**Hand-over after the visit to the rental firm**

They rent automation to small factories by the month and want a six-axis robot arm for machine tending and packing. Units change hands often and get knocked, badly programmed and left in store. They and similar customers would take about 300 a year.

**Work**
- 7 kg payload, gripper included. Its centre of mass lies up to 100 mm ahead of the tool face and 50 mm off its axis.
- 905 mm reach, from the base axis to the wrist centre.
- Base swing of at least 300°. The tool turns at least 300° each way.
- At least 180°/s on the three main axes and 270°/s on the wrist axes.
- Repeatability ±0.05 mm.

**Fitting in**
- Their pedestals are level, with M10 threads on a 170 mm square and two 6 mm dowels, 110 mm apart, 78 mm ahead of the centre.
- Grippers fit ISO 9409-1-31.5-4-M5.
- The separate 220 V cabinet, with its servo amplifiers and safety relay, exists already.
- Two arms travel side by side, so 260 mm is the greatest width with the arm straight ahead.
- Two people lift it: 50 kg at most.

**Rental life**
- Dry, dusty halls; no washing down.
- None of the arm's own cables outside, where they snag. Renters do need places to fasten their gripper hoses.
- Every axis holds when power fails, and staff can free a trapped person with the drives off.
- It keeps its position through 12 months in store. Upkeep for that is done on site, with the arm bolted down.
- Cables and other quick-wearing parts are changed without taking a joint apart.

Price is middle of the market. We have general machining, sheet metal, printing and assembly, and the usual outside foundries, forges, moulders, extruders, gear cutters and platers.

**Design reasoning**

## What 7 kg does to each joint

The payload weighs 7 × 9.81 = 68.7 N. From the shoulder axis its lever is 440 + 441 + 65 + 100 = 1046 mm, which gives 72 N m. The arm's own weight adds about 66 N m, an estimate to be checked on the first arm. The shoulder therefore holds 138 N m and the elbow, worked the same way, 58 N m. At the wrist bend the lever is √(165² + 50²) = 172 mm, or 12 N m.

The links follow from the reach: a 25 mm forward offset at the shoulder, a 440 mm upper arm and a 440 mm forearm set off by 25 mm give 25 + 440 + 441 = 906 mm.

## Where the motors go

The 260 mm width and the hidden cables decide most of the layout.

| Choice | Taken | Rejected, and why |
|---|---|---|
| Base motor | Hollow, on the axis, with the cables through it | Stock servo on the axis: its solid shaft blocks the cables |
| Shoulder motor | Inside the upper arm's hub | Outside the ear: 226 + 65 for the motor − 16 for a slimmer hub = 275 mm wide |
| Shoulder support | Two ears, the far one bolted on | One ear: its reducer bearing alone would take the base's 395 N m peak as tilt. A second bearing 136 mm away makes that a pair of 2.9 kN forces |
| Elbow motor | Across the root of the fork, with a belt | On the elbow axis: 60 + 118 on one side and 95 on the other = 273 mm wide |
| Tool motor | In the forearm, with belt and mitre gears | Behind the tool: 65 mm more lever gives 68.7 N × 0.235 m = 16.1 N m, over the bend axis's 16 |

## Six drives

Strain wave reducers suit the repeatability, as they have next to no backlash. J1, J2, J4 and J6 use closed units with crossed roller bearings. J3 and J5 use component sets on bearings of their own, built into the links.

Five motors are frameless stators and rotors in turned cases. J3 has a stock 400 W servo.

| Axis | Motor and ratio | Steady need, N m | Rated / peak, N m | Top speed; motor |
|---|---|---|---|---|
| J1 base | 2.4 N m, 100:1 | none on a level base | 153 / 395 | 250°/s; 4170 rpm |
| J2 shoulder | 2.4 N m, 120:1 | 138 | 178 / 450 | 220°/s; 4400 rpm |
| J3 elbow | 1.27 N m, belt, 101:1 | 58 | 87 / 200 | 265°/s; 4460 rpm |
| J4 roll | 0.5 N m, 100:1 | 12 | 18 / 54 | 330°/s; 5500 rpm |
| J5 bend | 0.32 N m, belt, 101:1 | 12 | 16 / 37 | 330°/s; 5560 rpm |
| J6 tool | 0.32 N m, belt, mitre pair, 50:1 | 3.4 | 7 / 23 | 540°/s; 4500 rpm |

The reducers set the ratings, not the motors: on J2 the motor gives 2.4 × 120 = 288 N m. Bending J5 also turns J6 by a fiftieth, which the controller must add back.

## Joints that must not slip

A slipped output loses the zero. On J1, twelve M6 screws on Ø72 hold 12 × 10.2 kN × 0.12 × 36 mm = 529 N m by friction, against a peak of 395. A Ø97 pilot centres the turret and one dowel clocks it in a radial slot. The second dowel stands in a 6.3 mm hole and bears only after a slip, so the holes' spacing can't fight the pilot.

On J3 the Ø30 ring has eight places. Two go to 6 mm dowels, which keep the zero, and six to M6 screws of class 12.9: 6 × 17 kN × 0.12 × 15 mm = 184 N m against 200. The dowels take the rest.

## Castings and the other pieces

The links are hollow, with drives and cables inside. Milling from solid can't reach those hollows, and a die-casting die is hard to pay back at 300 a year. Sand casting with cores does both.

| Pieces | Material | Process and what it asks |
|---|---|---|
| Base, turret, far ear, upper arm, elbow housing, forearm, wrist housing, elbow covers | A356-T6 | Sand-cast, all but the wrist housing and the elbow covers round cores, then milled; 1.2° draft, openings for core prints, stock on seats |
| Forearm covers, service lid | 6061-T6 | Milled from plate, from two sides |
| Shoulder cover, elbow and slot lids | 5052-H32 | Laser-cut, flat |
| Connector plate, turret lid, floor cover, J3 motor plate | S235 | Laser-cut; threads tapped afterwards |
| Gaskets, grommets, stop pads | NBR | Laser-cut from sheet |
| Motor cases, J4 shield, elbow input housing, forearm sleeve | 6061-T6 | Turned, critical seats in one chucking |
| Wrist motor plates | 6061-T6 | Milled |
| Shafts, hubs, trunnions, centring ring, tool flange | 42CrMo4 | Turned, then drilled or given flats |
| Base cable sleeve | Acetal | Turned; smooth against moving cables |
| Shoulder cable guide | PA12 | Printed |
| Battery board | FR4 | Circuit board |

Reducers, stators, rotors, brakes, encoders, the J3 servo, bearings, belts, pulleys, mitre gears and sockets are bought.

## Twelve cables with nowhere to snag

Each motor has a power bundle 5 or 6 mm across and a 4.5 mm encoder bundle. Ten of them and an earth wire rise through J1 in a 29 mm bore: 202 mm² in 660 mm², 31 % full. Four pass J4 in a 15 mm bore, 40 % full. At the shoulder they lie in a free loop inside the far ear, gripped at both ends, so they wind rather than rub.

A 2.4 Ah cell feeds the encoders 0.2 mA: 2400 / 0.2 = 12,000 h, or 500 days. It is changed through a screw cap in the connector plate, while a spare battery, plugged into a socket of its own, keeps the count.

## Building and mending

1. Fit the J1 drive from both sides of the base, then the turret.
2. Fit the connector plate with its harness, which is drawn on through each link as that is added. Plug in the J1 motor and close the floor opening.
3. Build the J2 drive into the upper arm on the bench, slide it onto the near ear and add the far one.
4. Slide in the elbow with its J3 set and J4 drive, then add the J3 input, trunnion and motor.
5. Bolt on the forearm, fit the wrist, then its motors and belts.
6. Plug in the other motors, close the covers and set the zeros.

Motor pulleys have no outer flange and their plates slide, so a belt comes off with one cover removed. A worn cable draws in its successor.

## Check against the brief

| Target | Verdict |
|---|---|
| 7 kg payload | Met on rated torque; tightest is J2, 138 of 178 N m, partly estimated |
| 905 mm reach | Met, 906 |
| Base swing 300°, tool ±300° | Met, 340° and ±360° |
| 180 and 270°/s | To be tested; at 180°/s the J3 motor runs at 3030 rpm, just over its rated 3000 |
| ±0.05 mm | To be tested |
| 260 mm wide | Met, 233 over the transport pad |
| 50 kg | 45 estimated; to be weighed |
| Pedestal, tool flange, 220 V cabinet | Pedestal and flange met: 11 mm holes on a 170 mm square, 6 mm dowel holes 110 apart and 78 ahead, four M5 on Ø31.5; gripper screws may enter the flange by 6 mm at most. The motors are wound for 220 V, but whether the cabinet's amplifiers give J1 and J2 their 13 A and read these encoders is still to be checked |
| No cables outside | Met |
| Hose fastenings | Met: eight M5 points on elbow and forearm covers |
| Holds without power | Met: all six axes have a brake. J3 needs 58 / 101 = 0.57 N m, and its servo is ordered with a brake of 1.27; J2's gives 3 × 120 = 360 N m |
| Freeing a person | To be tested: a socket takes a separate 24 V hand box, which releases one brake at a time; the arm must be held up first, as it can then fall |
| 12 months in store, upkeep on site | Met by calculation, 500 days on a fresh cell |
| Belts and cables without opening joints | Met by layout; to be tried |
| Knocks and bad programming | Missed: the J1, J2 and J3 stops can't take a full-speed crash, and J4 has none |
| Dust | To be tested; covers are sealed, but the 1 to 2 mm seams between links are open, and need lip seals if dust gets through |
| Middle price | Not costed; castings and bought parts must be priced first |

Weak spots, all open but the gripper's lines outside, which the brief allows:
- The J1 stop takes a slow overrun, not a full-speed crash, estimated at well over 100 J. The controller's limits must prevent that. Before release the stop itself must also be enlarged to catch the full load at 250°/s, within the 40° of swing to spare, and crash-tested. Still to be worked out are the buffer's stroke and force, and whether post, lug and reducer can bear them; the model has only the small stop.
- The J2 and J3 stops are rubber pads 3 mm thick, also for a slow overrun only. At 220°/s the outstretched payload alone brings ½ × 7 × 4.0² = 56 J to J2's, at least 19 kN over 3 mm; at 265°/s it brings ½ × 7 × 2.8² = 27 J to J3's, at least 9 kN. The controller's limits must prevent that, and before release these stops too must be enlarged and crash-tested. At 330°/s J5's pads get ½ × 7 × 1.0² = 3.5 J, at least 1.2 kN; whether the slot lid under them bears that has yet to be calculated.
- J4 and J6 have no hard stop. With its brake released, J4 can be turned far enough to overwind its cables. It needs a stop that trails along, as its 370° is more than a turn; the model has none yet.
- The J3, J5 and J6 brakes act through belts; a broken belt frees the joint. The manual has the belts checked between rentals and renewed at the first sign of wear, or after two years at the latest, with the arm and gripper propped before one comes off. That doesn't prevent a fall when one breaks: the belts' strength at peak and braking torque must be worked out, and a catch designed for the driven shafts, before any arm is let out.
- Gripper wires and air run outside.
- Reducer outlines must be checked against the suppliers' drawings before the seats are released.

design.py (build123d, millimetres) builds the pieces and their assembly, and ends with product, the parts list, where each made piece names the folder of its shop programs. Its other words: bodies: what moves as one, the first standing still; joins: how the copies of a body hold; joints: a tree, each at 0 in the pose drawn; stops: copies that meet at the end of a range; couples: gears, screws, belts and cables; cables: drawn only; order: each copy with the way it comes from, and how far; show: about six seconds of the product at work; stands: false if it is held, hung or bolted down; mounted: what a wall, door or bench holds; yearly: how many are made in a year; spec: the ratings, loads, sizes and flows of such a product; drives: what moves each axis; tools: tool points with their payload. Part 1 of 5:

FILE: design.py
"""Six-axis industrial arm: 7 kg payload, 905 mm reach."""

import math
from functools import cache
from types import SimpleNamespace as Sizes

from build123d import *


# ---------------------------------------------------------------- axes
SHOULDER_X, SHOULDER_Z = -25, 308  # J2, ahead of J1 and above the floor
UPPER_ARM = 440  # J2 to J3
ELBOW_OFFSET = 25  # J3 to the line of J4
FOREARM = 440  # J3 to the wrist centre
ROLL_SEAM = 198  # J3 to the forearm's rear face
FLANGE_X = 65  # wrist centre to the tool face
ARM_ANGLE, ELBOW_ANGLE, WRIST_ANGLE = 50, 92, 38

# Each link's frame has x along the link and z along its pitch axis, toward the near side.
SHOULDER = Pos(SHOULDER_X, 0, SHOULDER_Z) * Rot(90, 0, 0)
ARM = SHOULDER * Rot(0, 0, ARM_ANGLE)
ELBOW = ARM * Pos(UPPER_ARM, 0, 0) * Rot(0, 0, ELBOW_ANGLE)
FORK = ELBOW * Pos(FOREARM, -ELBOW_OFFSET, 0)
WRIST = FORK * Rot(0, 0, WRIST_ANGLE)

DRAFT = 1.2  # on cast faces, from the parting
SLOPE = math.tan(math.radians(DRAFT))
CAST_FILLET = 4
SEAM = 1  # between links that turn on each other
LEAD_IN = 0.5  # on seats and spigots
FIT = 0.02  # off the diameter of a spigot that slides in, and the play of a bonded seat
SLIP = 0.08  # the play of the pilots that go together over a motor's shaft, which sets their axis
TIGHT = 0.01  # on the journal of the J3 input bearings
BOND = 0.2  # the play round the shoulder bearing, which finds the reducer's axis while its retaining compound sets
SHIM_THICK = 0.5  # nominal; each shim is chosen to take up the end play
GASKET, GASKET_GAP = 1, 0.8  # as cut and as squeezed

# ---------------------------------------------------------------- screws
PITCH = {2.5: 0.45, 3: 0.5, 4: 0.7, 5: 0.8, 6: 1.0, 8: 1.25}
TAP_DRILL = {2.5: 2.05, 3: 2.5, 4: 3.3, 5: 4.2, 6: 5.0, 8: 6.8}
CLEAR = {2.5: 2.9, 3: 3.4, 4: 4.5, 5: 5.5, 6: 6.6, 8: 9.0}
HEAD = {2.5: 4.5, 3: 5.5, 4: 7, 5: 8.5, 6: 10, 8: 13}  # ISO 4762
KEY = {2.5: 2, 3: 2.5, 4: 3, 5: 4, 6: 5, 8: 6}
COUNTERBORE = {2.5: 5, 3: 6.2, 4: 8, 5: 9.5, 6: 11, 8: 14}
SUNK_HEAD = 2.24  # ISO 10642, times the thread
LOW_HEAD = 5  # DIN 7984 M8

# ---------------------------------------------------------------- reducers: z = 0 is the flange's seat, the output looks up
# Closed strain wave units with their own crossed roller bearings: J1 hollow size 32, J2 size 32, J4 flat hollow size 20, J6 flat size 17
J1_UNIT = Sizes(od=147, flange=11, pcd=132, n=12, m=5, turn=15, body=115, depth=32.5, out_z=25, out_d=97, out_pcd=72, out_n=12, out_m=6, thread=8, back=8, shaft=44, input=60, ratio=100,
                pins=Sizes(d=6, long=12, sunk=7, pcd=72, turn=15))
J2_UNIT = Sizes(od=138, flange=10, pcd=126, n=12, m=5, turn=15, body=115, depth=14.5, out_z=43, out_d=104, out_pcd=90, out_n=16, out_m=5, thread=10, back=6, shaft=44, input=60, ratio=120)
J4_UNIT = Sizes(od=70, flange=24, pcd=63, n=12, m=3, turn=15, body=56, depth=0, out_z=30, out_d=50, out_pcd=40, out_n=8, out_m=4, thread=9.5, back=4, shaft=31, input=32, ratio=100)
J6_UNIT = Sizes(od=60, flange=11, pcd=53, n=12, m=3, turn=15, body=46, depth=6.5, out_z=20, out_d=40, out_pcd=31.5, out_n=12, out_m=3, thread=6, back=1.5, shaft=18, input=10, ratio=50)
# Component sets, built into the links on bearings of their own: J3 cup size 25, J5 flat size 17
J3_SET = Sizes(od=85, flange=10, pcd=75, n=12, m=4, turn=0, cup=63, out_z=32, boss=40, bore=20, out_pcd=30, out_n=8, out_m=6, thread=11, hub=25, hub_low=-5, hub_top=15, floor=-1, ratio=100,
               pins=Sizes(d=6, long=12, sunk=7, pcd=30, turn=0))  # its two pins stand in the ring of screws
J5_SET = Sizes(od=60, flange=5, pcd=54, n=6, m=3, turn=30, cup=43, out_z=12.5, boss=30, bore=14, out_pcd=24.5, out_n=10, out_m=3, thread=6, hub=12, hub_low=0, hub_top=10, floor=5.5, ratio=100,
               pins=Sizes(d=3, long=8, sunk=4.5, pcd=24.5, turn=0))  # its two pins stand in the ring of screws
LARGE_INPUT = Sizes(end=8, pcd=50, n=6, m=4, thread=11.5, pilot=42, pilot_deep=3)  # where a motor shaft is screwed to the J1 and J2 units
J4_INPUT = Sizes(pcd=25, n=4, m=3, thick=14, thread=7.5)
J4_SEAL = (J4_UNIT.input, 42, J4_UNIT.back)  # one on each end of the hollow input shuts the grease in
J6_NECK, J6_RECESS, OUTPUT_PROUD = 21, (24, 3), 3  # the neck holds the input bearings, the recess centres the tool flange
BOSS_PROUD = 1.5  # of a cup's floor
RUN, MESH_GAP = 0.3, 0.08  # between the parts of a unit, and on each side of a component set's flexspline
FLEXSPLINE = 0.8  # the cup's wall


# ---------------------------------------------------------------- motors: z = 0 is the mounting face, the shaft looks up
SPRING_ROOM, TAIL_PILOT = 1, 1  # the wave washer's working height behind the rear bearing; the spigots of brake and encoder


def kit(**sizes):
    """A motor that is built in the shop round a frameless stator and rotor, with the heights of its faces."""
    motor = Sizes(**sizes)
    motor.stack_top = motor.top - (motor.wound - motor.stack) / 2
    motor.stack_low, motor.wall = motor.stack_top - motor.stack, motor.top - motor.wound - 1
    motor.bearing_z = motor.wall - motor.bearing[2]
    motor.back = motor.bearing_z - SPRING_ROOM - TAIL_PILOT
    motor.tail = motor.back - motor.brake[1]
    motor.end = motor.tail - motor.cap[1]
    return motor


LARGE = kit(case=106, od=126, flange=5, nose=3, pcd=116, n=6, m=5, turn=30, stator=100, stack=15, wound=27, top=1, rim=2.5, gap=75, seat=62, bore=36, collar=66, reach=4.5,
            bearing=(40, 52, 7), spring=(47, 51.6, 0.5), brake=(80, 17), cap=(64, 12), tail_pcd=70, tail_m=4, lead_r=36, lead=4.5, way=6.2, plug=14, plug_r=41, plug_high=19)  # J1 and J2
HOLLOW = kit(case=54, od=70, flange=4, nose=0, pcd=J4_UNIT.pcd, n=J4_UNIT.n, m=J4_UNIT.m, turn=J4_UNIT.turn, stator=50, stack=14, wound=22, top=-6, rim=1.6, gap=35, seat=26, bore=20, collar=32, reach=8,
             bearing=(25, 37, 7), spring=(32, 36.6, 0.4), brake=(48, 16), cap=(37, 12), tail_pcd=42, tail_m=2.5, lead_r=21, lead=3, way=3.4, plug=8, plug_r=22, plug_high=14, front=(30, 42, 7), spigot=5, shield=4)  # J4
SMALL = kit(case=42, od=55, flange=5, nose=0, pcd=47, n=4, m=3, turn=45, stator=38, stack=24, wound=30, top=-4, rim=1.5, gap=20, seat=10, bore=0, collar=11,
            bearing=(8, 16, 5), spring=(12.8, 15.6, 0.2), brake=(39, 14), cap=(28, 9), tail_pcd=33, tail_m=2.5, lead_r=16.5, lead=3, way=3.4, plug=10, plug_r=23, plug_high=9, spigot=3, shield=3)  # J5 and J6
AIR_GAP, SHAFT_FLAT, ENCODER_BASE = 0.6, 0.5, 2
ENCODER_M, ENCODER_THREAD, ENCODER_BUSH = 2.5, 5.5, (2.7, 4, ENCODER_BASE)  # the bushes keep the screws' load off the plastic
LEAD_LINER = (5, 6)  # PTFE, through case and brake of the large motors; winding and plug base shut it in
CASE_EARTH = (0, -46)  # on the back of the large motors
PLUG_ANGLES, SMALL_SQUARE = (135, 225), SMALL.case + 0.2
MID = Sizes(frame=60, corner=77, flange=6, pilot=50, pcd=70, m=4, n=4, turn=45, body=68, brake=30, encoder=20, cap=42, shaft=14, reach=30, key=5, plug=11, plugs=[(24, 7), (24, -7)])  # J3: a stock 60 frame servo
PILOT_HIGH, KEY_PROUD, KEYWAY = 2.5, 0.42, 0.47  # the key's height and the keyway's depth go by its width, DIN 6885

# ---------------------------------------------------------------- belts, gears and bearings
ARM_BELT = Sizes(pitch=5, teeth=20, width=10, land=0.57, back=1.2, rim=36, flange=1, long=13, set_m=4)  # HTD 5M
WRIST_BELT = Sizes(pitch=3, teeth=20, width=6, land=0.38, back=0.8, rim=22, flange=0.5, long=7.5, end=2)  # HTD 3M
J3_CENTRES, J3_BELT_ANGLE, J3_MOTOR_TURN = 120, 6.5, 230
J5_CENTRES, J6_CENTRES, BELT_TRAVEL = 90, 138, 3
MITRE = Sizes(module=1, teeth=20, face=4, front=8, back=17.5, hub=16, floor=10.8, backlash=0.1)
PRESSURE_ANGLE = math.radians(20)
WRIST_SHAFT, END_SCREW, END_THREAD, END_GAP = 8, 3, 8.5, 0.2  # an end screw clamps each wrist pulley and gear against a shoulder, with this gap at the shaft's end
SHOULDER_BEARING, J3_BEARING, ELBOW_BEARING, J5_BEARING = (120, 136, 8), (70, 90, 10), (50, 65, 7), (50, 62, 6)  # bore, outside, width
INPUT_BEARING, WRIST_BEARING, CROSS_BEARING, STUB_BEARING = (10, 26, 8), (25, 37, 7), (8, 16, 5), (8, 16, 4)
SPACER, MOTOR_SPACER, SHIM, ELBOW_SHIM, WRIST_SHIM = (10, 13, 5), (8, 10, 2), (8, 10, SHIM_THICK), (50, 54, SHIM_THICK), (25, 28, SHIM_THICK)
STUB_SPACER, STUB_FLOAT = (8, 10, 1), 0.2  # between the two J5 input bearings; the play under the bearing behind each wrist pulley

# ---------------------------------------------------------------- end stops and zero marks
STOP_PAD = (14, 40, 3)  # rubber, met a little beyond each end of J2, J3 and J5
WITNESS_D, WITNESS_DEEP = 2.5, 2  # at a joint's zero, a hole in one link stands beside a hole in the next

# ---------------------------------------------------------------- base
PLATE, PLATE_THICK, FLOOR_BOLTS, FLOOR_HOLE = 196, 15, 170, 11
EDGE_PAD, EDGE_PAD_HIGH, EDGE_HOLES, EDGE_MOUTH = 82, 1, 60, 11
DRUM_FOOT, DRUM_R, DRUM_CREASE, BASE_TOP = 97, 110, 142, 163
DRUM_WALL, DRUM_ROOM, BASE_WALL, MOTOR_BOSS_R = 12, 88, 8, 72  # the drum thickens toward its roof
BOX_HALF, BOX_LOW, BOX_TOP, BOX_END, BOX_BEVEL = 55, 12, 147, 148, 11
POST_X, POST_R, BUFFER_D, BUFFER_HIGH = 123, 11, 20, 10
BUFFER_SLEEVE, BUFFER_SUNK = (8.4, 13), 8  # the sleeve stands in the post and takes the shear
MARK_WIDE, MARK_DEEP, MARK_LONG = 3, 1, 7
FLOOR_OPENING, FLOOR_COVER, FLOOR_RECESS, FLOOR_THICK, FLOOR_PCD = 148, 172, 6, 3, 160
DOWELS_X, DOWELS_Y = -78, 55
BOX_OPENING, CONNECTOR_THICK, CONNECTOR_SCREWS = (84, 106), 4, (96, 108)
BOX_MIDDLE = (BOX_LOW + BOX_TOP) / 2
SERVICE_X, SERVICE_Z, SERVICE_SIZE, SERVICE_THICK, SERVICE_SCREWS, SERVICE_OPENING = 117, 65, (38, 29), 4, (29, 20), (20, 14)
SERVICE_GRIP, SERVICE_GRIP_HIGH, SERVICE_PANEL, SERVICE_NUB = (20, 7), 4, (22, 21), (5, 13)
PANEL_HIGH, NUB_HIGH = 1, 2.5
SOCKET_Z, SOCKET_SIZE, SOCKET_HIGH, SOCKET_CUTOUT, SOCKET_SCREWS = 69, (66, 34), 13, (58, 24), (74, 26)
SOCKET_FLANGE, SOCKET_TAIL = (82, 34, 3), 10
SIGNAL = Sizes(z=39, flange=(66, 18, 3), shell=(39, 8), high=7, cutout=(43, 12), screws=58)  # the encoders' socket, D-sub shell size B
RELEASE_AT, SPARE_AT, ROUND_HOLE = (-28, 20), (-28, 41.5), 16.2  # the sockets for the brake release and the spare battery, from the plate's middle
EARTH_AT, EARTH_ANGLE, BASE_EARTH, TURRET_EARTH, TURRET_EARTH_ANGLE = (-35, -40), 90, (67.5, 0), (-25.5, 0), 290
TOOTHED_WASHER = (4.3, 8, 0.5)
CELL, CELL_AT = (14.5, 50.5), (12, 42)  # ER14505
HOLDER = Sizes(flange=(36, 22, 3), screws=28, d=19, hole=19.4, long=58, bore=15, thread=16, plug=6, cap=(20, 6))  # the cell is changed from outside
CONTACT = Sizes(long=12, wide=5, thick=0.2, room=2.5, press=0.5)  # the holder's minus contact
BOARD, BOARD_THICK, BOARD_AT, BOARD_SCREWS, STANDOFF = (44, 24), 1.6, (12, 19), (36, 16), 10
BOARD_PLUGS = [(0, 7), (-17, 0), (9, -8)]  # to the encoders, from the spare battery and from the cell

# ---------------------------------------------------------------- turret and cheek
TURRET_LOW = BASE_TOP + SEAM
EAR_R, EAR_OUT, EAR_IN, EAR_FLAT, TURRET_WALL = 78, 113, 54, 34, 12
TURRET_ROWS = [  # height, front, back, half width, half the flat of the side, fullness
    (TURRET_LOW, -DRUM_R, DRUM_R, DRUM_R, 0, 2), (182, -DRUM_R, DRUM_R, DRUM_R, 0, 2), (200, -104, DRUM_R, 110.3, 2, 2.05), (216, -88, 104, 111, 8, 2.3),
    (232, -78, 84, 112, 18, 2.6), (248, -80, 71, 112.8, 26, 2.9), (266, -91, 62, EAR_OUT, 31, 3.1), (287, -100, 56, EAR_OUT, EAR_FLAT, 3.2),
    (SHOULDER_Z, SHOULDER_X - EAR_R, SHOULDER_X + EAR_R, EAR_OUT, EAR_FLAT, 3.2)]
SCOOPS = [(-122, 227, 49), (135, 274, 69)]  # in front of and behind the neck: x, z, radius
DECK_Z, DECK_FLAT, DECK_FALL = 218, 62, (0.7, 0.22)  # the deck between the ears falls away in front and behind
LUG_X, LUG_WIDE, LUG_HIGH = -127, 20, 13
WEDGE_WIDE, WEDGE_NOSE = 46, -90  # the seat of the front stop pad
J2_PADS = (-80, 97)  # their middles on the deck
PAD_X, PAD_Z, PAD_Y, PAD_SIZE, PAD_HOLES = 6.5, 191, -120, (39, 17), 26
RING_SINK = 6
WITNESS_Y, WITNESS_ANGLES = -60, (140, 180)  # the hub's mark meets the first with the upper arm upright
TURRET_FLOOR, WELL_D, COLUMN_R, CABLE_NOTCH = 197, 92, 58, 44
PIN_SLOT, PIN_ROOM = (7, J1_UNIT.pins.d + FIT), 6.3  # the pilot centres the turret: one dowel clocks it in a radial slot, and the other bears only if the joint slips
CHEEK_Y, CHEEK_WALL, CHEEK_SCREW_X, CHEEK_SCREW_Z, CHEEK_GRIP = 53, 8, (-60, -36, 36, 68), 207, 18
CHEEK_DOWEL_X, CHEEK_DOWEL, SPIGOT_BORE, CHEEK_WINDOW = (-48, 52), (8, 20), 110, (44, 16)
CHEEK_SLOT = (9, CHEEK_DOWEL[0] + FIT)  # the front dowel places the cheek, and the rear one clocks it in a slot along their line
SHOULDER_COVER = Sizes(d=114, thick=3, y=107, opening=96, boss=100, pcd=105, n=6)
TURRET_LID, TURRET_LID_SCREWS, LID_THICK = (108, 104), (86, 82), 2
J1_SLEEVE = Sizes(d=33, bore=29, long=150, collar=39, collar_high=3, press=0.08, barb=0.4)
GROMMET, GROMMET_SQUEEZE, GROMMET_SLIT, HARNESS_Z = 8, 0.5, 0.5, 210
GROMMET_SLOTS = [(26.5, 10), (9, 9.5)]  # they grip ten and four cables
LINER_BORE = 28  # the elbow's grommet only lines the trunnion

# ---------------------------------------------------------------- upper arm
HUB_R, HUB_HALF, ARM_WALL = 78.5, 52, 9
BEAM_ROWS = [  # along the arm, back, front, half width
    (18, -70, 69, 44), (45, -68, 56, 44), (72, -67, 48, 44), (130, -68, 39, 44), (200, -67, 33, 44), (232, -65, 31, 44.5),
    (255, -63, 30.5, 50), (274, -61, 30.5, 62), (294, -59.5, 30, 69), (314, -58, 29.5, 70)]
BEAM_EDGES = (12, 16)  # radii behind and in front
FORK_IN, FORK_OUT, FORK_FLOOR, FORK_RIM, POCKET_CORNER = 53, 76, 60, 4.5, 5.5
ELBOW_R, BARREL_R = 47.5, 45
BARREL_FLAT, BARREL_FLATS = 43, (64, -16)  # the seats of the J3 stop pads: from the motor's axis, and their directions
J3_MOTOR_AT = (UPPER_ARM - J3_CENTRES * math.cos(math.radians(J3_BELT_ANGLE)), -J3_CENTRES * math.sin(math.radians(J3_BELT_ANGLE)))
FORK_OUTLINE = [(*J3_MOTOR_AT, BARREL_R), (UPPER_ARM, 0, ELBOW_R), (346, 183, -150)]
COVER_SCREWS = [(457, 39.5), (398, 36), (346, 27.5), (288, 10), (300, -48.5), (359, -50.5), (417, -45), (468, -32.5)]
COVER_HIGH, COVER_EDGE, COVER_WALL, COVER_GRIP, COVER_BOSS = 18.5, 13, 4, 7, 4.5
COVER_MOUNTS = [(387, -9), (387, -31)]
J2_STOPS, J2_STOP_PAD, J2_STOP_Z = [(80, 7), (80, -20)], 11, 46
J2_WEB_TOP, J3_BOSS_R, J3_CONTACT, J3_PILOT = 37, 35, 52, 42
GUIDE = Sizes(x=28, z=-65.5, rim=4, post=10, bar=14, edge=1.5, sink=5.5, r=46, angle=50, m=5)  # it holds the harness on the upper arm's side of J2
HARNESS_CLIP = Sizes(d=16, wide=12, thick=1.4, tab=16, m=5, at=(372, -14))  # in the far cheek
J3_PLATE_THICK, J3_PLATE_SCREWS = 4, [(48, 21), (48, -21), (64, 21), (64, -21)]
J3_WINDOW, J3_WINDOW_CORNER = MID.frame + 6, 15  # milled through the near cheek; the motor slides in it to tension the belt
J3_HOUSING = Sizes(od=66, flange=4, top=70, shoulder=21, pilot=2.5, collar=3)
J3_TRUNNION = Sizes(od=72, flange=4, pcd=63, n=6, turn=30, bore=40)
J3_PULLEY_Z, J3_FLAT, J3_WAIST, J3_TONGUE = 73, 1, 12, (72, 54)
J3_KEY = Sizes(shaft=INPUT_BEARING[0], key=3, long=10, deep=1.8)  # DIN 6885 A

# ---------------------------------------------------------------- elbow housing
TUBE_DEEP, TUBE_HALF, TUBE_EDGE, TUBE_WALL = 39, 45, 4, 7  # half the depth and half the width of the forearm
ELBOW_HUB_R, ELBOW_HUB_HALF, ELBOW_BACK, ELBOW_CREASE, ELBOW_SWELL = 52, 51, -50, 85, 48
ELBOW_NOSE = ROLL_SEAM - SEAM
J3_STOP, J3_STOP_PAD, J3_STOP_Z = (58, -11), 10, 47
ELBOW_LID, ELBOW_LID_X, ELBOW_LID_SCREWS, ELBOW_OPENING = (72, 52), 108, (60, 40), (48, 34)  # on the far side, over the J4 motor's plugs
J3_HUB = Sizes(lip=74, lip_high=2, recess=9, spigot=3, bore=14, pcd=54, n=12, m=5)
J3_WELL, J3_BOSS_LOW, SEALING_CAP, CAP_SQUEEZE = 7, -8, (22, 4), 0.4  # the well under the wave generator is closed by a rubber cap
J4_PILOT, J4_WEB = 2, 11
ELBOW_EARTH, ELBOW_EARTH_Z, ELBOW_EARTH_BOSS = (92, -ELBOW_OFFSET), 28, 12  # on a boss opposite the lid
J4_SLEEVE = Sizes(d=18, bore=15, long=141, collar=26, collar_high=30, cup=22)

# ---------------------------------------------------------------- forearm and wrist: x = 0 is the wrist centre
FOREARM_END, FOREARM_WALL = ROLL_SEAM - FOREARM, 8
TIP_R, TAPER_X = 33, -85
SIDE_START, SIDE_Z, SIDE_THICK, SIDE_SKIN, SIDE_GRIP = -168, 39.2, 5, 1.5, 2  # the side covers
SIDE_SCREWS = [(29, 0), (-23, 30.5), (-23, -30.5), (-89, 34.5), (-89, -34.5), (-156, 34.5), (-156, -34.5)]
SIDE_MOUNTS = [(-60, 16), (-60, -16)]
SLOT_HALF, SLOT_END, SLOT_WALL = 31.5, -60, 6
BELT_FLOOR, MOTOR_FLOOR, SIDE_RIM = 34.5, 31, 7.5
J5_CONTACT, J5_BOSS_R, J6_BOSS_Z, J6_BOSS_R = 30.5, 26.5, -26.5, 25
WRIST_PULLEY_Z = 35
WRIST_PLATE, WRIST_PLATE_SCREWS, BAY_WALL = (42, 60), [(10, 26), (-10, -26)], 7
BAY_EARTH = (16, -26.5)  # from each wrist motor's axis, on the floor of the bay at its tail
SLOT_LID, SLOT_LID_SCREWS, SLOT_OPENING = (66, 58), (56, 46), 48
J6_TRUNNION = Sizes(od=46, flange=3, pcd=37, n=6, bore=13)
WRIST_R, WRIST_NEAR, WRIST_FAR, WRIST_STEP, WRIST_NOSE = 34, 29.5, -25, 27, 39
J5_HUB = Sizes(pilot=33, recess=2, skirt=1, shoulder=13.5, pcd=42, n=12, m=3)
TOOL = Sizes(d=40, pcd=31.5, m=5, recess=20, recess_deep=4, pin=5, sink=3.3, spigot=2.5, spread=15, thick=FLANGE_X - WRIST_NOSE - J6_UNIT.out_z)  # ISO 9409-1-31.5-4-M5


# ================================================================ shapes that several pieces use
UP, DOWN = (Align.CENTER, Align.CENTER, Align.MIN), (Align.CENTER, Align.CENTER, Align.MAX)
FLIP, HALF_TURN = Rot(180, 0, 0), Rot(0, 0, 180)
FAR = 300  # beyond any piece


def polar(r, angle, at=(0, 0)):
    return at[0] + r * math.cos(math.radians(angle)), at[1] + r * math.sin(math.radians(angle))


def ring(pcd, n, turn=0, at=(0, 0)):
    return [polar(pcd / 2, turn + 360 * k / n, at) for k in range(n)]


def corners(size, at=(0, 0)):
    return [(at[0] + a * size[0] / 2, at[1] + b * size[1] / 2) for a, b in ((1, 1), (-1, 1), (-1, -1), (1, -1))]


def rounded(size, r, at=(0, 0)):
    """A rectangle as four corner circles."""
    return [(x, y, r) for x, y in corners((size[0] - 2 * r, size[1] - 2 * r), at)]


def mirrored(points):
    return [(x, -y) for x, y in points]


def above(z):
    return Plane.XY.offset(z)


def below(z):
    return Plane((0, 0, z), (1, 0, 0), (0, 0, -1))


def ahead(x, y=0, z=0):
    return Plane((x, y, z), (0, 1, 0), (1, 0, 0))


def behind(x, y=0, z=0):
    return Plane((x, y, z), (0, -1, 0), (-1, 0, 0))


def near_side(y, x=0, z=0):
    return Plane((x, y, z), (1, 0, 0), (0, -1, 0))


def far_side(y, x=0, z=0):
    return Plane((x, y, z), (1, 0, 0), (0, 1, 0))


def rim(circles, grow=0):
    """The line of a string laid anticlockwise round circles (x, y, r); one with a negative radius presses it in from outside."""
    circles = [(x, y, r + grow) for x, y, r in circles]
    ways = [math.degrees(math.atan2(b[1] - a[1], b[0] - a[0]) - math.acos((a[2] - b[2]) / math.dist(a[:2], b[:2]))) for a, b in zip(circles, circles[1:] + circles[:1])]
    edges = []
    for k, (circle, after) in enumerate(zip(circles, circles[1:] + circles[:1])):
        sweep = (ways[k] - ways[k - 1]) % 360 - 360 * (circle[2] < 0)
        edges.append(Edge.make_three_point_arc(*(polar(circle[2], ways[k] - sweep * part, circle) for part in (1, 0.5, 0))))
        edges.append(Edge.make_line(polar(circle[2], ways[k], circle), polar(after[2], ways[k], after)))
    return Wire(edges)


def outline(circles, grow=0):
    return Face(rim(circles, grow))


def prism(circles, z0, z1, grow=0, at=Plane.XY):
    return Solid.extrude(at.offset(z0) * outline(circles, grow), at.z_dir * (z1 - z0))


def drafted(circles, low, high, grow=0, at=Plane.XY):
    """A prism from low to high that is widest at the parting, z = 0."""
    with BuildPart() as body:
        for z in (low, high):
            if z:
                loft([at * outline(circles, grow), at.offset(z) * outline(circles, grow - abs(z) * SLOPE)], ruled=True)
    return body.part


def drum(r, low, high, at=Plane.XY, centre=(0, 0)):
    """A round body from low to high, drafted from the parting, z = 0."""
    heights = (low, 0, high) if low < 0 < high else (low, high)
    return at * Pos(centre) * turned([(0, low), *((r - abs(z) * SLOPE, z) for z in heights), (0, high)])


def rod(d, z0, z1, at=Plane.XY, centre=(0, 0)):
    return Solid.make_cylinder(d / 2, abs(z1 - z0), Plane(at.from_local_coords((*centre, min(z0, z1))), at.x_dir, at.z_dir))


def tube(bore, d, z0, z1):
    return turned([(bore / 2, z0), (d / 2, z0), (d / 2, z1), (bore / 2, z1)])


def block(x=(-FAR, FAR), y=(-FAR, FAR), z=(-FAR, 2 * FAR)):
    return Solid.make_box(*(abs(b - a) for a, b in (x, y, z)), Plane((min(x), min(y), min(z))))


def turned(profile, soft=()):
    """A body of revolution about z, from the corners (radius, z) of its section; those whose numbers are in soft get a casting's fillet."""
    with BuildPart() as body:
        with BuildSketch(Plane.XZ) as half:
            with BuildLine():
                Polyline(*profile, close=True)
            make_face()
            for k in soft:
                fillet(half.vertices().sort_by_distance(profile[k])[0], CAST_FILLET)
        revolve(axis=Axis.Z)
    return body.part


def remove(*bodies):
    add(list(bodies), mode=Mode.SUBTRACT)


def even(rows, count):
    """Rows at even steps of their first number, on curves through the given rows that never overshoot them."""
    rates = [[(v - u) / (b[0] - a[0]) for u, v in zip(a, b)] for a, b in zip(rows, rows[1:])]
    slopes = [rates[0], *([2 * p * q / (p + q) if p * q > 0 else 0 for p, q in zip(a, b)] for a, b in zip(rates, rates[1:])), rates[-1]]
    out = []
    for i in range(count):
        s = rows[0][0] + (rows[-1][0] - rows[0][0]) * i / (count - 1)
        k = max(j for j in range(len(rates)) if rows[j][0] <= s)
        h = rows[k + 1][0] - rows[k][0]
        t = (s - rows[k][0]) / h
        out.append([(1 + 2 * t) * (1 - t) ** 2 * a + t * (1 - t) ** 2 * h * p + t * t * (3 - 2 * t) * b + t * t * (t - 1) * h * q for a, b, p, q in zip(rows[k], rows[k + 1], slopes[k], slopes[k + 1])])
    return out


def tapped(name, face, points, m, depth, through=False, mouth=0):
    """mouth: the diameter of a countersink."""
    return Sizes(kind="tap", name=name, face=face, points=points, d=m, depth=depth, through=through, mouth=mouth)


def drilled(name, face, points, m, depth, sink=0, over=0):
    """Clearance holes for screws of size m, counterbored sink deep; over: metal that stands above the face."""
    return Sizes(kind="drill", name=name, face=face, points=points, m=m, d=CLEAR.get(m, m), depth=depth, sink=sink, over=over)


def countersunk(name, face, points, m, depth):
    return Sizes(kind="sink", name=name, face=face, points=points, m=m, d=CLEAR[m], depth=depth)


def reamed(name, face, points, d, depth, through=False):
    return Sizes(kind="ream", name=name, face=face, points=points, d=d, depth=depth, through=through)


def bored(name, face, d, depth, seat=False, at=(0, 0), through=False):
    """A flat-bottomed bore; a seat is finished to H7, with a lead-in."""
    return Sizes(kind="bore", name=name, face=face, points=[at], d=d, depth=depth, seat=seat, through=through)


def witness(face):
    """A zero mark."""
    return Sizes(kind="mark", name="zero mark", face=face, points=[(0, 0)], d=WITNESS_D, depth=WITNESS_DEEP)


def radial(frame, r, angle, z):
    """The face at radius r of something round about the frame's z."""
    return Plane(frame * Rot(0, 0, angle) * ahead(r, 0, z).location)


def pilot_depth(hole):
    """How deep the full diameter of the drill goes under a blind thread or reamed hole."""
    return hole.depth + (2 * PITCH[hole.d] if hole.kind == "tap" else 1)


def cut(*holes):
    """Cuts hole features into the piece that is being built."""
    for hole in holes:
        r = hole.d / 2
        with Locations(*(hole.face.location * Pos(point) for point in hole.points)):
            if hole.kind == "drill" and hole.sink + hole.over:
                with Locations((0, 0, hole.over)):
                    Cylinder(COUNTERBORE[hole.m] / 2, hole.sink + hole.over, align=DOWN, mode=Mode.SUBTRACT)
            Cylinder(r, hole.depth, align=DOWN, mode=Mode.SUBTRACT)
            if hole.kind == "mark":
                Cylinder(r, SEAM, align=UP, mode=Mode.SUBTRACT)
            if hole.kind == "sink":
                Cone(r, SUNK_HEAD * hole.m / 2, SUNK_HEAD * hole.m / 2 - r, align=DOWN, mode=Mode.SUBTRACT)
            if hole.kind == "tap" and hole.mouth:
                Cone(r, hole.mouth / 2, hole.mouth / 2 - r, align=DOWN, mode=Mode.SUBTRACT)
            if hole.kind == "bore" and hole.seat:
                Cone(r, r + LEAD_IN, LEAD_IN, align=DOWN, mode=Mode.SUBTRACT)
            if hole.kind in ("tap", "ream") and not hole.through:
                Cylinder(TAP_DRILL[hole.d] / 2 if hole.kind == "tap" else r - 2 * FIT, pilot_depth(hole), align=DOWN, mode=Mode.SUBTRACT)


def flange_ring(unit, at=(0, 0)):
    return ring(unit.pcd, unit.n, unit.turn, at)


def pin_ring(unit):
    """Two dowels clock the output of J1, J3 and J5, and keep it from slipping."""
    return ring(unit.pins.pcd, 2, unit.pins.turn) if hasattr(unit, "pins") else []


def output_ring(unit):
    return [point for point in ring(unit.out_pcd, unit.out_n) if all(math.dist(point, pin) > unit.pins.d for pin in pin_ring(unit))]


def hub_ring(hub, at=(0, 0)):
    return ring(hub.pcd, hub.n, 0, at)


def tail_ring(motor):
    return ring(motor.tail_pcd, 3, 60)


def encoder_ring(motor):
    return ring(motor.tail_pcd, 2, 90)


# ================================================================ base
BASE_PARTING = near_side(0)
BOX_FACE = ahead(BOX_END, 0, BOX_MIDDLE)
SERVICE_FACE = near_side(-BOX_HALF, SERVICE_X, SERVICE_Z)
MOTOR_SEAT = BASE_TOP - J1_UNIT.depth - LARGE_INPUT.end - LARGE.reach
J1_SEAT_LOW = BASE_TOP - J1_UNIT.depth - 0.5
FLOOR_SCREWS = ring(FLOOR_PCD, 6)
CONNECTOR_POINTS = [*corners(CONNECTOR_SCREWS), (CONNECTOR_SCREWS[0] / 2, 0), (-CONNECTOR_SCREWS[0] / 2, 0)]
BASE_HOLES = [
    bored("J1 reducer seat", above(BASE_TOP), J1_UNIT.body, BASE_TOP - J1_SEAT_LOW, seat=True),
    bored("J1 motor pilot", above(J1_SEAT_LOW), LARGE.case, J1_SEAT_LOW - MOTOR_SEAT, seat=True, through=True),
    bored("J1 stop sleeve", above(BASE_TOP), BUFFER_SLEEVE[1] + FIT, BUFFER_SUNK, at=(POST_X, 0)),
    tapped("J1 reducer", above(BASE_TOP), flange_ring(J1_UNIT), J1_UNIT.m, 15.5),
    tapped("J1 stop", above(BASE_TOP - BUFFER_SUNK), [(POST_X, 0)], 8, BASE_TOP - BUFFER_SUNK - BOX_TOP + BASE_WALL, through=True),
    tapped("J1 motor", below(MOTOR_SEAT), flange_ring(LARGE), LARGE.m, 8.5),
    tapped("earth, beside the motor", below(MOTOR_SEAT), [BASE_EARTH], 4, 8),
    tapped("floor cover", below(FLOOR_RECESS), FLOOR_SCREWS, 4, PLATE_THICK - FLOOR_RECESS, through=True),
    drilled("floor bolts", below(0), corners((FLOOR_BOLTS, FLOOR_BOLTS)), FLOOR_HOLE, PLATE_THICK + 2),
    reamed("floor dowels", below(0), [(DOWELS_X, DOWELS_Y), (DOWELS_X, -DOWELS_Y)], 6, 8),
    tapped("connector plate", BOX_FACE, CONNECTOR_POINTS, 4, 7.5),
    tapped("plate edge", near_side(-PLATE / 2 - EDGE_PAD_HIGH, 0, PLATE_THICK / 2), [(EDGE_HOLES / 2, 0), (-EDGE_HOLES / 2, 0)], 8, 10, mouth=EDGE_MOUTH),
    tapped("service lid", SERVICE_FACE, corners(SERVICE_SCREWS), 3, BASE_WALL, through=True)]


def box_section(inset=0):
    """The connector box across x: roof and floor fall away from the parting."""
    half, low, top, r = BOX_HALF - 10, BOX_LOW + 10, BOX_TOP - 10, 10 - inset
    fall = half * SLOPE
    return [(0, low - fall, r), (half, low, r), (half, top - BOX_BEVEL + 5, r), (half - BOX_BEVEL + 5, top, r), (0, top + fall, r),
            (-half + BOX_BEVEL - 5, top, r), (-half, top - BOX_BEVEL + 5, r), (-half, low, r)]


@cache
def base_skin(stock=0):
    with BuildPart() as skin:
        add(turned([(0, 1), (DRUM_FOOT, 1), (DRUM_FOOT, PLATE_THICK - 2), (DRUM_R, DRUM_CREASE), (DRUM_R, BASE_TOP + 3 * stock), (0, BASE_TOP + 3 * stock)]))
        rise = PLATE / 2 * SLOPE
        add(drafted(rounded((PLATE + 2 * rise, PLATE_THICK + 2 + 2 * rise), 3, (0, PLATE_THICK / 2 - 1)), -PLATE / 2, PLATE / 2, at=BASE_PARTING))
        add(block((-EDGE_PAD / 2, EDGE_PAD / 2), (-PLATE / 2 - EDGE_PAD_HIGH - stock, -PLATE / 2 + 1), (1, PLATE_THICK - 1)))
        add(prism(box_section(), DRUM_FOOT / 2, BOX_END + 3 * stock, at=ahead(0)))
        add(prism([(DRUM_R - 5, 0, POST_R), (POST_X, 0, POST_R)], BOX_TOP - 2, BASE_TOP + stock))
        if not stock:
            split(bisect_by=Plane.XY, keep=Keep.TOP)
    return skin.part


@cache
def base_room(stock=0):
    """The motor's room and the connector box, with their openings; a ring under the roof carries reducer and motor."""
    roof = BASE_TOP - DRUM_WALL
    with BuildPart() as room:
        add(prism(box_section(BASE_WALL), DRUM_FOOT / 2, BOX_END - 12, at=ahead(0)))
        add(turned([(0, PLATE_THICK), (DRUM_FOOT - DRUM_WALL, PLATE_THICK), (DRUM_ROOM, roof), (0, roof)], soft=(1, 2)))
        remove(rod(2 * MOTOR_BOSS_R, MOTOR_SEAT - stock, BASE_TOP))
        add(rod(FLOOR_OPENING, -3, PLATE_THICK + 1))
        add(prism(rounded(BOX_OPENING, 10), -14, 3, at=BOX_FACE))
        add(prism(rounded(SERVICE_OPENING, 4), -BASE_WALL - 1, 1, at=SERVICE_FACE))
    return room.part


def zero_mark(z, face):
    """A slot that runs across the J1 seam."""
    return prism(rounded((MARK_WIDE + 0.02, 2 * MARK_LONG + MARK_WIDE), MARK_WIDE / 2, (0, z)), -MARK_DEEP, 1, at=face)


def make_base():
    with BuildPart() as base:
        add(base_skin())
        remove(base_room())
        remove(rod(FLOOR_COVER + 1, 0, FLOOR_RECESS))
        remove(zero_mark(BASE_TOP, near_side(-DRUM_R)))
        cut(*BASE_HOLES)
    return base.part


# ================================================================ turret and shoulder cheek
J1_OUTPUT_Z = BASE_TOP + J1_UNIT.out_z
J2_OUTPUT_Y = -HUB_HALF - J2_UNIT.out_z
TURRET_CEILING = J1_OUTPUT_Z - 2
CLOCKING_PIN, SECOND_PIN = pin_ring(J1_UNIT)
PIN_DEEP = J1_UNIT.pins.long - J1_UNIT.pins.sunk + 0.5
CHEEK_POINTS = [(x, -CHEEK_SCREW_Z) for x in CHEEK_SCREW_X]
FRONT_DOWEL, REAR_DOWEL = ((x, CHEEK_SCREW_Z) for x in CHEEK_DOWEL_X)
CHEEK_DOWEL_DEEP = CHEEK_DOWEL[1] / 2 + 1
EAR_INSIDE = far_side(-EAR_IN, SHOULDER_X, SHOULDER_Z)
EAR_RELIEF, EAR_PILOT = J2_UNIT.flange + J2_UNIT.m, 2
TURRET_HOLES = [
    bored("pilot for the J1 output", below(TURRET_CEILING), J1_UNIT.out_d, J1_OUTPUT_Z - TURRET_CEILING, seat=True),
    bored("well", above(DECK_Z), WELL_D, DECK_Z - TURRET_FLOOR),
    bored("sleeve seat", above(TURRET_FLOOR), J1_SLEEVE.d, TURRET_FLOOR - J1_OUTPUT_Z, seat=True, through=True),
    drilled("J1 output", above(TURRET_FLOOR), output_ring(J1_UNIT), J1_UNIT.out_m, TURRET_FLOOR - J1_OUTPUT_Z),
    reamed("second J1 dowel", below(J1_OUTPUT_Z), mirrored([SECOND_PIN]), PIN_ROOM, PIN_DEEP),
    tapped("turret lid", above(DECK_Z), corners(TURRET_LID_SCREWS), 4, 7.5),
    tapped("earth", above(TURRET_FLOOR), [TURRET_EARTH], 4, TURRET_FLOOR - J1_OUTPUT_Z, through=True),
    bored("room for the J2 flange", EAR_INSIDE, J2_UNIT.od + 2, EAR_RELIEF),
    bored("room for the J2 reducer", EAR_INSIDE.offset(-EAR_RELIEF), J2_UNIT.body + 3, -J2_OUTPUT_Y - EAR_IN - EAR_RELIEF - EAR_PILOT),
    bored("pilot for the J2 output", far_side(J2_OUTPUT_Y + EAR_PILOT, SHOULDER_X, SHOULDER_Z), J2_UNIT.out_d, EAR_PILOT, seat=True),
    drilled("shoulder ring", near_side(-EAR_OUT, SHOULDER_X, SHOULDER_Z), output_ring(J2_UNIT), J2_UNIT.out_m, EAR_OUT + J2_OUTPUT_Y, sink=RING_SINK, over=0.5),
    tapped("transport pad", near_side(PAD_Y, PAD_X, PAD_Z), [(PAD_HOLES / 2, 0), (-PAD_HOLES / 2, 0)], 6, 10),
    tapped("cheek", far_side(CHEEK_Y), CHEEK_POINTS, 6, 14),
    reamed("cheek dowels", far_side(CHEEK_Y), [(x, -CHEEK_SCREW_Z) for x in CHEEK_DOWEL_X], CHEEK_DOWEL[0], CHEEK_DOWEL[1] / 2)]
TURRET_MARKS = [witness(radial(SHOULDER, EAR_R, angle, -WITNESS_Y)) for angle in WITNESS_ANGLES]
COVER_SEAT = far_side(SHOULDER_COVER.y, SHOULDER_X, SHOULDER_Z)
CHEEK_HOLES = [
    drilled("cheek", far_side(CHEEK_Y + CHEEK_GRIP), CHEEK_POINTS, 6, CHEEK_GRIP, over=EAR_OUT - CHEEK_Y - CHEEK_GRIP),
    reamed("front dowel", near_side(CHEEK_Y), [FRONT_DOWEL], CHEEK_DOWEL[0], CHEEK_DOWEL_DEEP),
    bored("way for the harness", near_side(HUB_HALF - SHOULDER_BEARING[2], SHOULDER_X, SHOULDER_Z), SPIGOT_BORE, CHEEK_Y + CHEEK_WALL - HUB_HALF + SHOULDER_BEARING[2], seat=True, through=True),
    bored("seat of the cover", COVER_SEAT.offset(EAR_OUT + 1 - SHOULDER_COVER.y), SHOULDER_COVER.d + 1, EAR_OUT + 1 - SHOULDER_COVER.y),
    bored("hand opening", COVER_SEAT, SHOULDER_COVER.opening, SHOULDER_COVER.y - SHOULDER_COVER.boss, through=True),
    tapped("cover", COVER_SEAT, hub_ring(SHOULDER_COVER), 4, SHOULDER_COVER.y - SHOULDER_COVER.boss, through=True)]


def turret_edge(z, front, back, half, flat, n, way):
    """The front (way -1) or back (way 1) half of the turret's outline at a height: a flat on each side, and a superellipse between them."""
    middle, reach, steps = (front + back) / 2, (back - front) / 2 - flat, 400
    turns = [math.pi * (k / steps - 0.5) for k in range(steps + 1)]
    fine = [Vector(middle + way * (flat + reach * abs(math.cos(t)) ** (2 / n)), way * half * math.copysign(abs(math.sin(t)) ** (2 / n), t), z) for t in turns]
    fine = [Vector(middle, -way * half, z), *fine[1:-1], Vector(middle, way * half, z)]
    run = [0]
    for a, b in zip(fine, fine[1:]):
        run.append(run[-1] + (b - a).length)
    points = []
    for k in range(16):
        s = run[-1] * k / 16
        i = max(j for j in range(steps) if run[j] <= s)
        points.append(fine[i] + (fine[i + 1] - fine[i]) * ((s - run[i]) / (run[i + 1] - run[i])))
    return Edge.make_spline([*points, fine[-1]], [Vector(way * run[-1] / 16, 0, 0), Vector(-way * run[-1] / 16, 0, 0)], parameters=list(range(17)), scale=False)

@cache
def turret_body(wall=0, low=TURRET_LOW):
    """Drum, neck and both ears as one body; with a wall, the room inside it."""
    rows = [(z, front + wall, back - wall, half - wall, flat, n) for z, front, back, half, flat, n in even([(low, *TURRET_ROWS[0][1:]), *TURRET_ROWS[1:]], 17)]
    crown = turret_edge(*rows[-1], -1)
    with BuildPart() as body:
        add(Solid.make_loft([Wire([turret_edge(*row, -1), turret_edge(*row, 1)]) for row in rows]))
        revolve(Face(Wire([crown, Edge.make_line(crown @ 1, crown @ 0)])), Axis((SHOULDER_X, 0, SHOULDER_Z), (0, 1, 0)), 180)
        for x, z, r in SCOOPS:
            wide = r + wall + EAR_OUT * SLOPE
            remove(near_side(0, x, z) * turned([(0, -EAR_OUT), (wide, -EAR_OUT), (r + wall, 0), (wide, EAR_OUT), (0, EAR_OUT)]))
    return body.part


def over_deck(y0, y1, drop=0):
    """The space above the deck, between the ears."""
    run = 2 * DRUM_R / 3
    deck = [(-DECK_FLAT - run, DECK_Z - run * DECK_FALL[0]), (-DECK_FLAT, DECK_Z), (DECK_FLAT, DECK_Z), (DECK_FLAT + run, DECK_Z - run * DECK_FALL[1])]
    with BuildPart() as space:
        with BuildSketch(near_side(y1)):
            Polygon(*((x, z - drop) for x, z in deck), (DECK_FLAT + run, 2 * FAR), (-DECK_FLAT - run, 2 * FAR), align=None)
        extrude(amount=y1 - y0)
        split(bisect_by=above(TURRET_FLOOR - drop), keep=Keep.TOP)
    return space.part


def on_deck(x):
    """The deck's sloping face at x."""
    fall = -DECK_FALL[0] if x < 0 else DECK_FALL[1]
    return Plane((x, 0, DECK_Z - abs(fall) * (abs(x) - DECK_FLAT)), (1, 0, -fall), (fall, 0, 1))


def wedge():
    """It carries the deck's slope on into the front scoop."""
    with BuildPart() as seat:
        top = [(x, on_deck(x).origin.Z - 3, 2.5) for x in (-DECK_FLAT - 8, WEDGE_NOSE + 2)]
        add(drafted([*top, (WEDGE_NOSE - 5, TURRET_LOW + LUG_HIGH + 2, 2.5), (-DECK_FLAT - 14, TURRET_LOW + LUG_HIGH + 8, 2.5)], -WEDGE_WIDE / 2, WEDGE_WIDE / 2, 1.5, near_side(0)))
    return seat.part


@cache
def turret_skin(stock=0):
    with BuildPart() as skin:
        add([turret_body(), wedge()])
        remove(over_deck(-EAR_IN, FAR))
        remove(block(y=(CHEEK_Y + stock, FAR), z=(TURRET_FLOOR + stock, FAR)))
        add(drafted(rounded((DRUM_R / 2, LUG_HIGH + 4), 2, (LUG_X + DRUM_R / 4, TURRET_LOW + LUG_HIGH / 2 - 2)), -LUG_WIDE / 2, LUG_WIDE / 2, at=near_side(0)))
        add(drafted(rounded(PAD_SIZE, PAD_SIZE[1] / 2 - 0.5, (PAD_X, PAD_Z)), 0, -PAD_Y - DRUM_FOOT + stock, 0.5, near_side(-DRUM_FOOT)))
        split(bisect_by=above(TURRET_LOW), keep=Keep.TOP)
    return skin.part


@cache
def turret_room():
    """Open below."""
    with BuildPart() as room:
        add(turret_body(TURRET_WALL, TURRET_LOW - 4))
        remove(over_deck(-EAR_IN - TURRET_WALL, FAR, TURRET_WALL))
        remove(block(y=(CHEEK_Y - 22, FAR), z=(J1_OUTPUT_Z, FAR)))
        remove(rod(2 * EAR_R + 2, 0, FAR, near_side(0), (SHOULDER_X, SHOULDER_Z)))
        remove(rod(2 * COLUMN_R - 8, TURRET_CEILING, DECK_Z), *(rod(14, TURRET_FLOOR, DECK_Z, centre=point) for point in corners(TURRET_LID_SCREWS)))
    return room.part


NOTCH_OUTLINE = rounded((CABLE_NOTCH, 2 * (DECK_Z - TURRET_FLOOR)), 11)


def cable_notch():
    return prism(NOTCH_OUTLINE, 0, CHEEK_Y, at=far_side(0, 0, DECK_Z))


def pin_slot():
    """Its flanks are finished to F8.."""
    with BuildSketch(above(J1_OUTPUT_Z)) as slot:
        with Locations(CLOCKING_PIN):
            SlotOverall(*PIN_SLOT, rotation=J1_UNIT.pins.turn)
    return slot.sketch.face()


def make_turret():
    with BuildPart() as turret:
        add(turret_skin())
        remove(turret_room())
        remove(cable_notch())
        remove(zero_mark(TURRET_LOW, near_side(-DRUM_R)))
        cut(*TURRET_HOLES, *TURRET_MARKS)
        extrude(pin_slot(), PIN_DEEP, dir=(0, 0, 1), mode=Mode.SUBTRACT)
    return turret.part


CHEEK_LOW = TURRET_FLOOR + 0.3
CHEEK_AXIS = near_side(0, SHOULDER_X, SHOULDER_Z)


def cheek_window(grow=0):
    return outline(rounded(CHEEK_WINDOW, 5.5), grow)


def cheek_slot():
    """Its flanks are finished to F8.."""
    with BuildSketch(near_side(CHEEK_Y)) as slot:
        with Locations(REAR_DOWEL):
            SlotOverall(*CHEEK_SLOT)
    return slot.sketch.face()


@cache
def cheek_room():
    """The room of the harness's loop.."""
    with BuildPart() as room:
        add(turret_body(CHEEK_WALL, TURRET_LOW - 4))
        add(block(y=(CHEEK_Y + CHEEK_WALL, FAR), z=(TURRET_FLOOR + 5, 2 * FAR)), mode=Mode.INTERSECT)
        remove(*(block(x, (0, FAR), (0, CHEEK_SCREW_Z + 10)) for x in ((-FAR, CHEEK_SCREW_X[1] + 10), (CHEEK_SCREW_X[2] - 10, FAR))))
        remove(rod(SHOULDER_COVER.d + 2, -SHOULDER_COVER.boss, -EAR_OUT, CHEEK_AXIS))
    return room.part


def make_shoulder_cheek():
    """The far ear, which carries the upper arm's second bearing."""
    bore, _, width = SHOULDER_BEARING
    r, tip = (bore - FIT) / 2, width - HUB_HALF
    with BuildPart() as cheek:
        add(turret_body())
        add(block(y=(CHEEK_Y, FAR), z=(CHEEK_LOW, 2 * FAR)), mode=Mode.INTERSECT)
        add(CHEEK_AXIS * turned([(0, tip), (r - LEAD_IN, tip), (r, tip - LEAD_IN), (r, -CHEEK_Y), (0, -CHEEK_Y)]))
        remove(cheek_room())
        extrude(far_side(CHEEK_Y, 0, HARNESS_Z) * cheek_window(), CHEEK_WALL + 1, dir=(0, 1, 0), mode=Mode.SUBTRACT)
        cut(*CHEEK_HOLES)
        extrude(cheek_slot(), CHEEK_DOWEL_DEEP, dir=(0, 1, 0), mode=Mode.SUBTRACT)
    return cheek.part


GUIDE_POSTS = [polar(GUIDE.r, way * GUIDE.angle) for way in (1, -1)]


def make_shoulder_guide():
    """A frame for the second grommet, on two posts that stand on the J2 motor's back. Toward the harness's loop it is smooth, with round edges and sunk screws.."""
    window = Pos(GUIDE.x, 0) * Rot(0, 0, 90)
    (x, y), high = GUIDE_POSTS[0], J2_MOTOR_Z + LARGE.back - GUIDE.z + GROMMET
    with BuildPart() as guide:
        with BuildSketch():
            add(window * cheek_window(GUIDE.rim))
            with Locations((x, 0)):
                SlotCenterToCenter(2 * y, GUIDE.bar, rotation=90)
            add(window * cheek_window(), mode=Mode.SUBTRACT)
        extrude(amount=GROMMET)
        fillet(guide.faces().sort_by(Axis.Z)[0].outer_wire().edges(), GUIDE.edge)
        with Locations(*GUIDE_POSTS):
            Cylinder(GUIDE.post / 2, high, align=UP)
        cut(drilled("posts", below(0), GUIDE_POSTS, GUIDE.m, high, sink=GUIDE.sink))
    return guide.part


# ================================================================ upper arm and its covers
ELBOW_AT = (UPPER_ARM, 0)
J3_DRIVE = Pos(J3_MOTOR_AT) * Rot(0, 0, J3_BELT_ANGLE)  # x runs along the belt
J3_WINDOW_AT, J3_WINDOW_OUTLINE = Plane(J3_DRIVE * Rot(0, 0, J3_MOTOR_TURN)), rounded((J3_WINDOW, J3_WINDOW), J3_WINDOW_CORNER)
J3_PLATE_POINTS = [tuple((J3_DRIVE * Pos(point)).position)[:2] for point in J3_PLATE_SCREWS]
J2_MOTOR_Z = HUB_HALF - J2_UNIT.depth - LARGE_INPUT.end - LARGE.reach
CLIP_SCREW_AT = (HARNESS_CLIP.at[0], -HARNESS_CLIP.at[1] - HARNESS_CLIP.tab)
ARM_HOLES = [
    bored("J2 reducer seat", above(HUB_HALF), J2_UNIT.body, HUB_HALF - J2_WEB_TOP, seat=True),
    bored("J2 motor pilot", above(J2_WEB_TOP), LARGE.case, J2_WEB_TOP - J2_MOTOR_Z, seat=True, through=True),
    bored("shoulder bearing seat", below(-HUB_HALF), SHOULDER_BEARING[1] + BOND, SHOULDER_BEARING[2], seat=True),
    bored("J3 input housing seat", above(FORK_FLOOR), J3_PILOT, FORK_FLOOR - J3_CONTACT, seat=True, at=ELBOW_AT, through=True),
    bored("J3 trunnion seat", below(-FORK_FLOOR), ELBOW_BEARING[0] + 4, FORK_FLOOR - FORK_IN, seat=True, at=ELBOW_AT, through=True),
    *(bored("J2 stop", above(HUB_HALF), COUNTERBORE[8], HUB_HALF - J2_STOP_Z, at=point) for point in J2_STOPS),
    tapped("J2 reducer", above(HUB_HALF), flange_ring(J2_UNIT), J2_UNIT.m, 12),
    tapped("J2 motor", below(J2_MOTOR_Z), flange_ring(LARGE), LARGE.m, 8.5),
    tapped("J2 stops", above(J2_STOP_Z), J2_STOPS, 8, 13),
    drilled("J3 output", above(FORK_FLOOR), hub_ring(J3_HUB, ELBOW_AT), J3_HUB.m, FORK_FLOOR - J3_CONTACT),
    tapped("J3 motor plate", above(FORK_FLOOR), J3_PLATE_POINTS, 4, FORK_FLOOR - FORK_IN, through=True),
    tapped("J3 trunnion", below(-FORK_FLOOR), flange_ring(J3_TRUNNION, ELBOW_AT), 4, FORK_FLOOR - FORK_IN, through=True),
    tapped("harness clip", below(-FORK_FLOOR), [CLIP_SCREW_AT], HARNESS_CLIP.m, FORK_FLOOR - FORK_IN, through=True),
    tapped("near cover", above(FORK_OUT), COVER_SCREWS, 4, 9.5),
    tapped("far cover", below(-FORK_OUT), mirrored(COVER_SCREWS), 4, 9.5)]
ARM_MARKS = [witness(radial(Pos(), HUB_R - 1, WITNESS_ANGLES[0] - 90, HUB_HALF - 4)), witness(radial(Pos(ELBOW_AT), ELBOW_R + 0.4, 0, -FORK_IN - 4))]  # J2 and J3


def barrel_flat(angle, inset=0):
    return Plane(Pos(J3_MOTOR_AT) * Rot(0, 0, angle) * ahead(BARREL_FLAT - inset).location)


def beyond_flats(inset=0):
    """What the two flats take off the barrel."""
    return [prism(rounded((2 * BARREL_FLAT, 2 * FORK_IN + 4), 1), 0, 20, at=barrel_flat(angle, inset)) for angle in BARREL_FLATS]


def beam(wall=0):
    """The upper arm between hub and fork: flat sides, round edges, crowned front and back."""
    sections = []
    for x, back, front, half in even(BEAM_ROWS, 14):
        half = min(half, FORK_IN - 3 + wall) if wall else half
        (a, b), crown = BEAM_EDGES, 2 * half * SLOPE
        circles = [(front - b, 0, b), (front - b - crown, half - b, b), (back + a + crown, half - a, a), (back + a, 0, a), (back + a + crown, a - half, a), (front - b - crown, b - half, b)]
        sections.append(ahead(x) * rim(circles, -wall))
    return Solid.make_loft(sections)
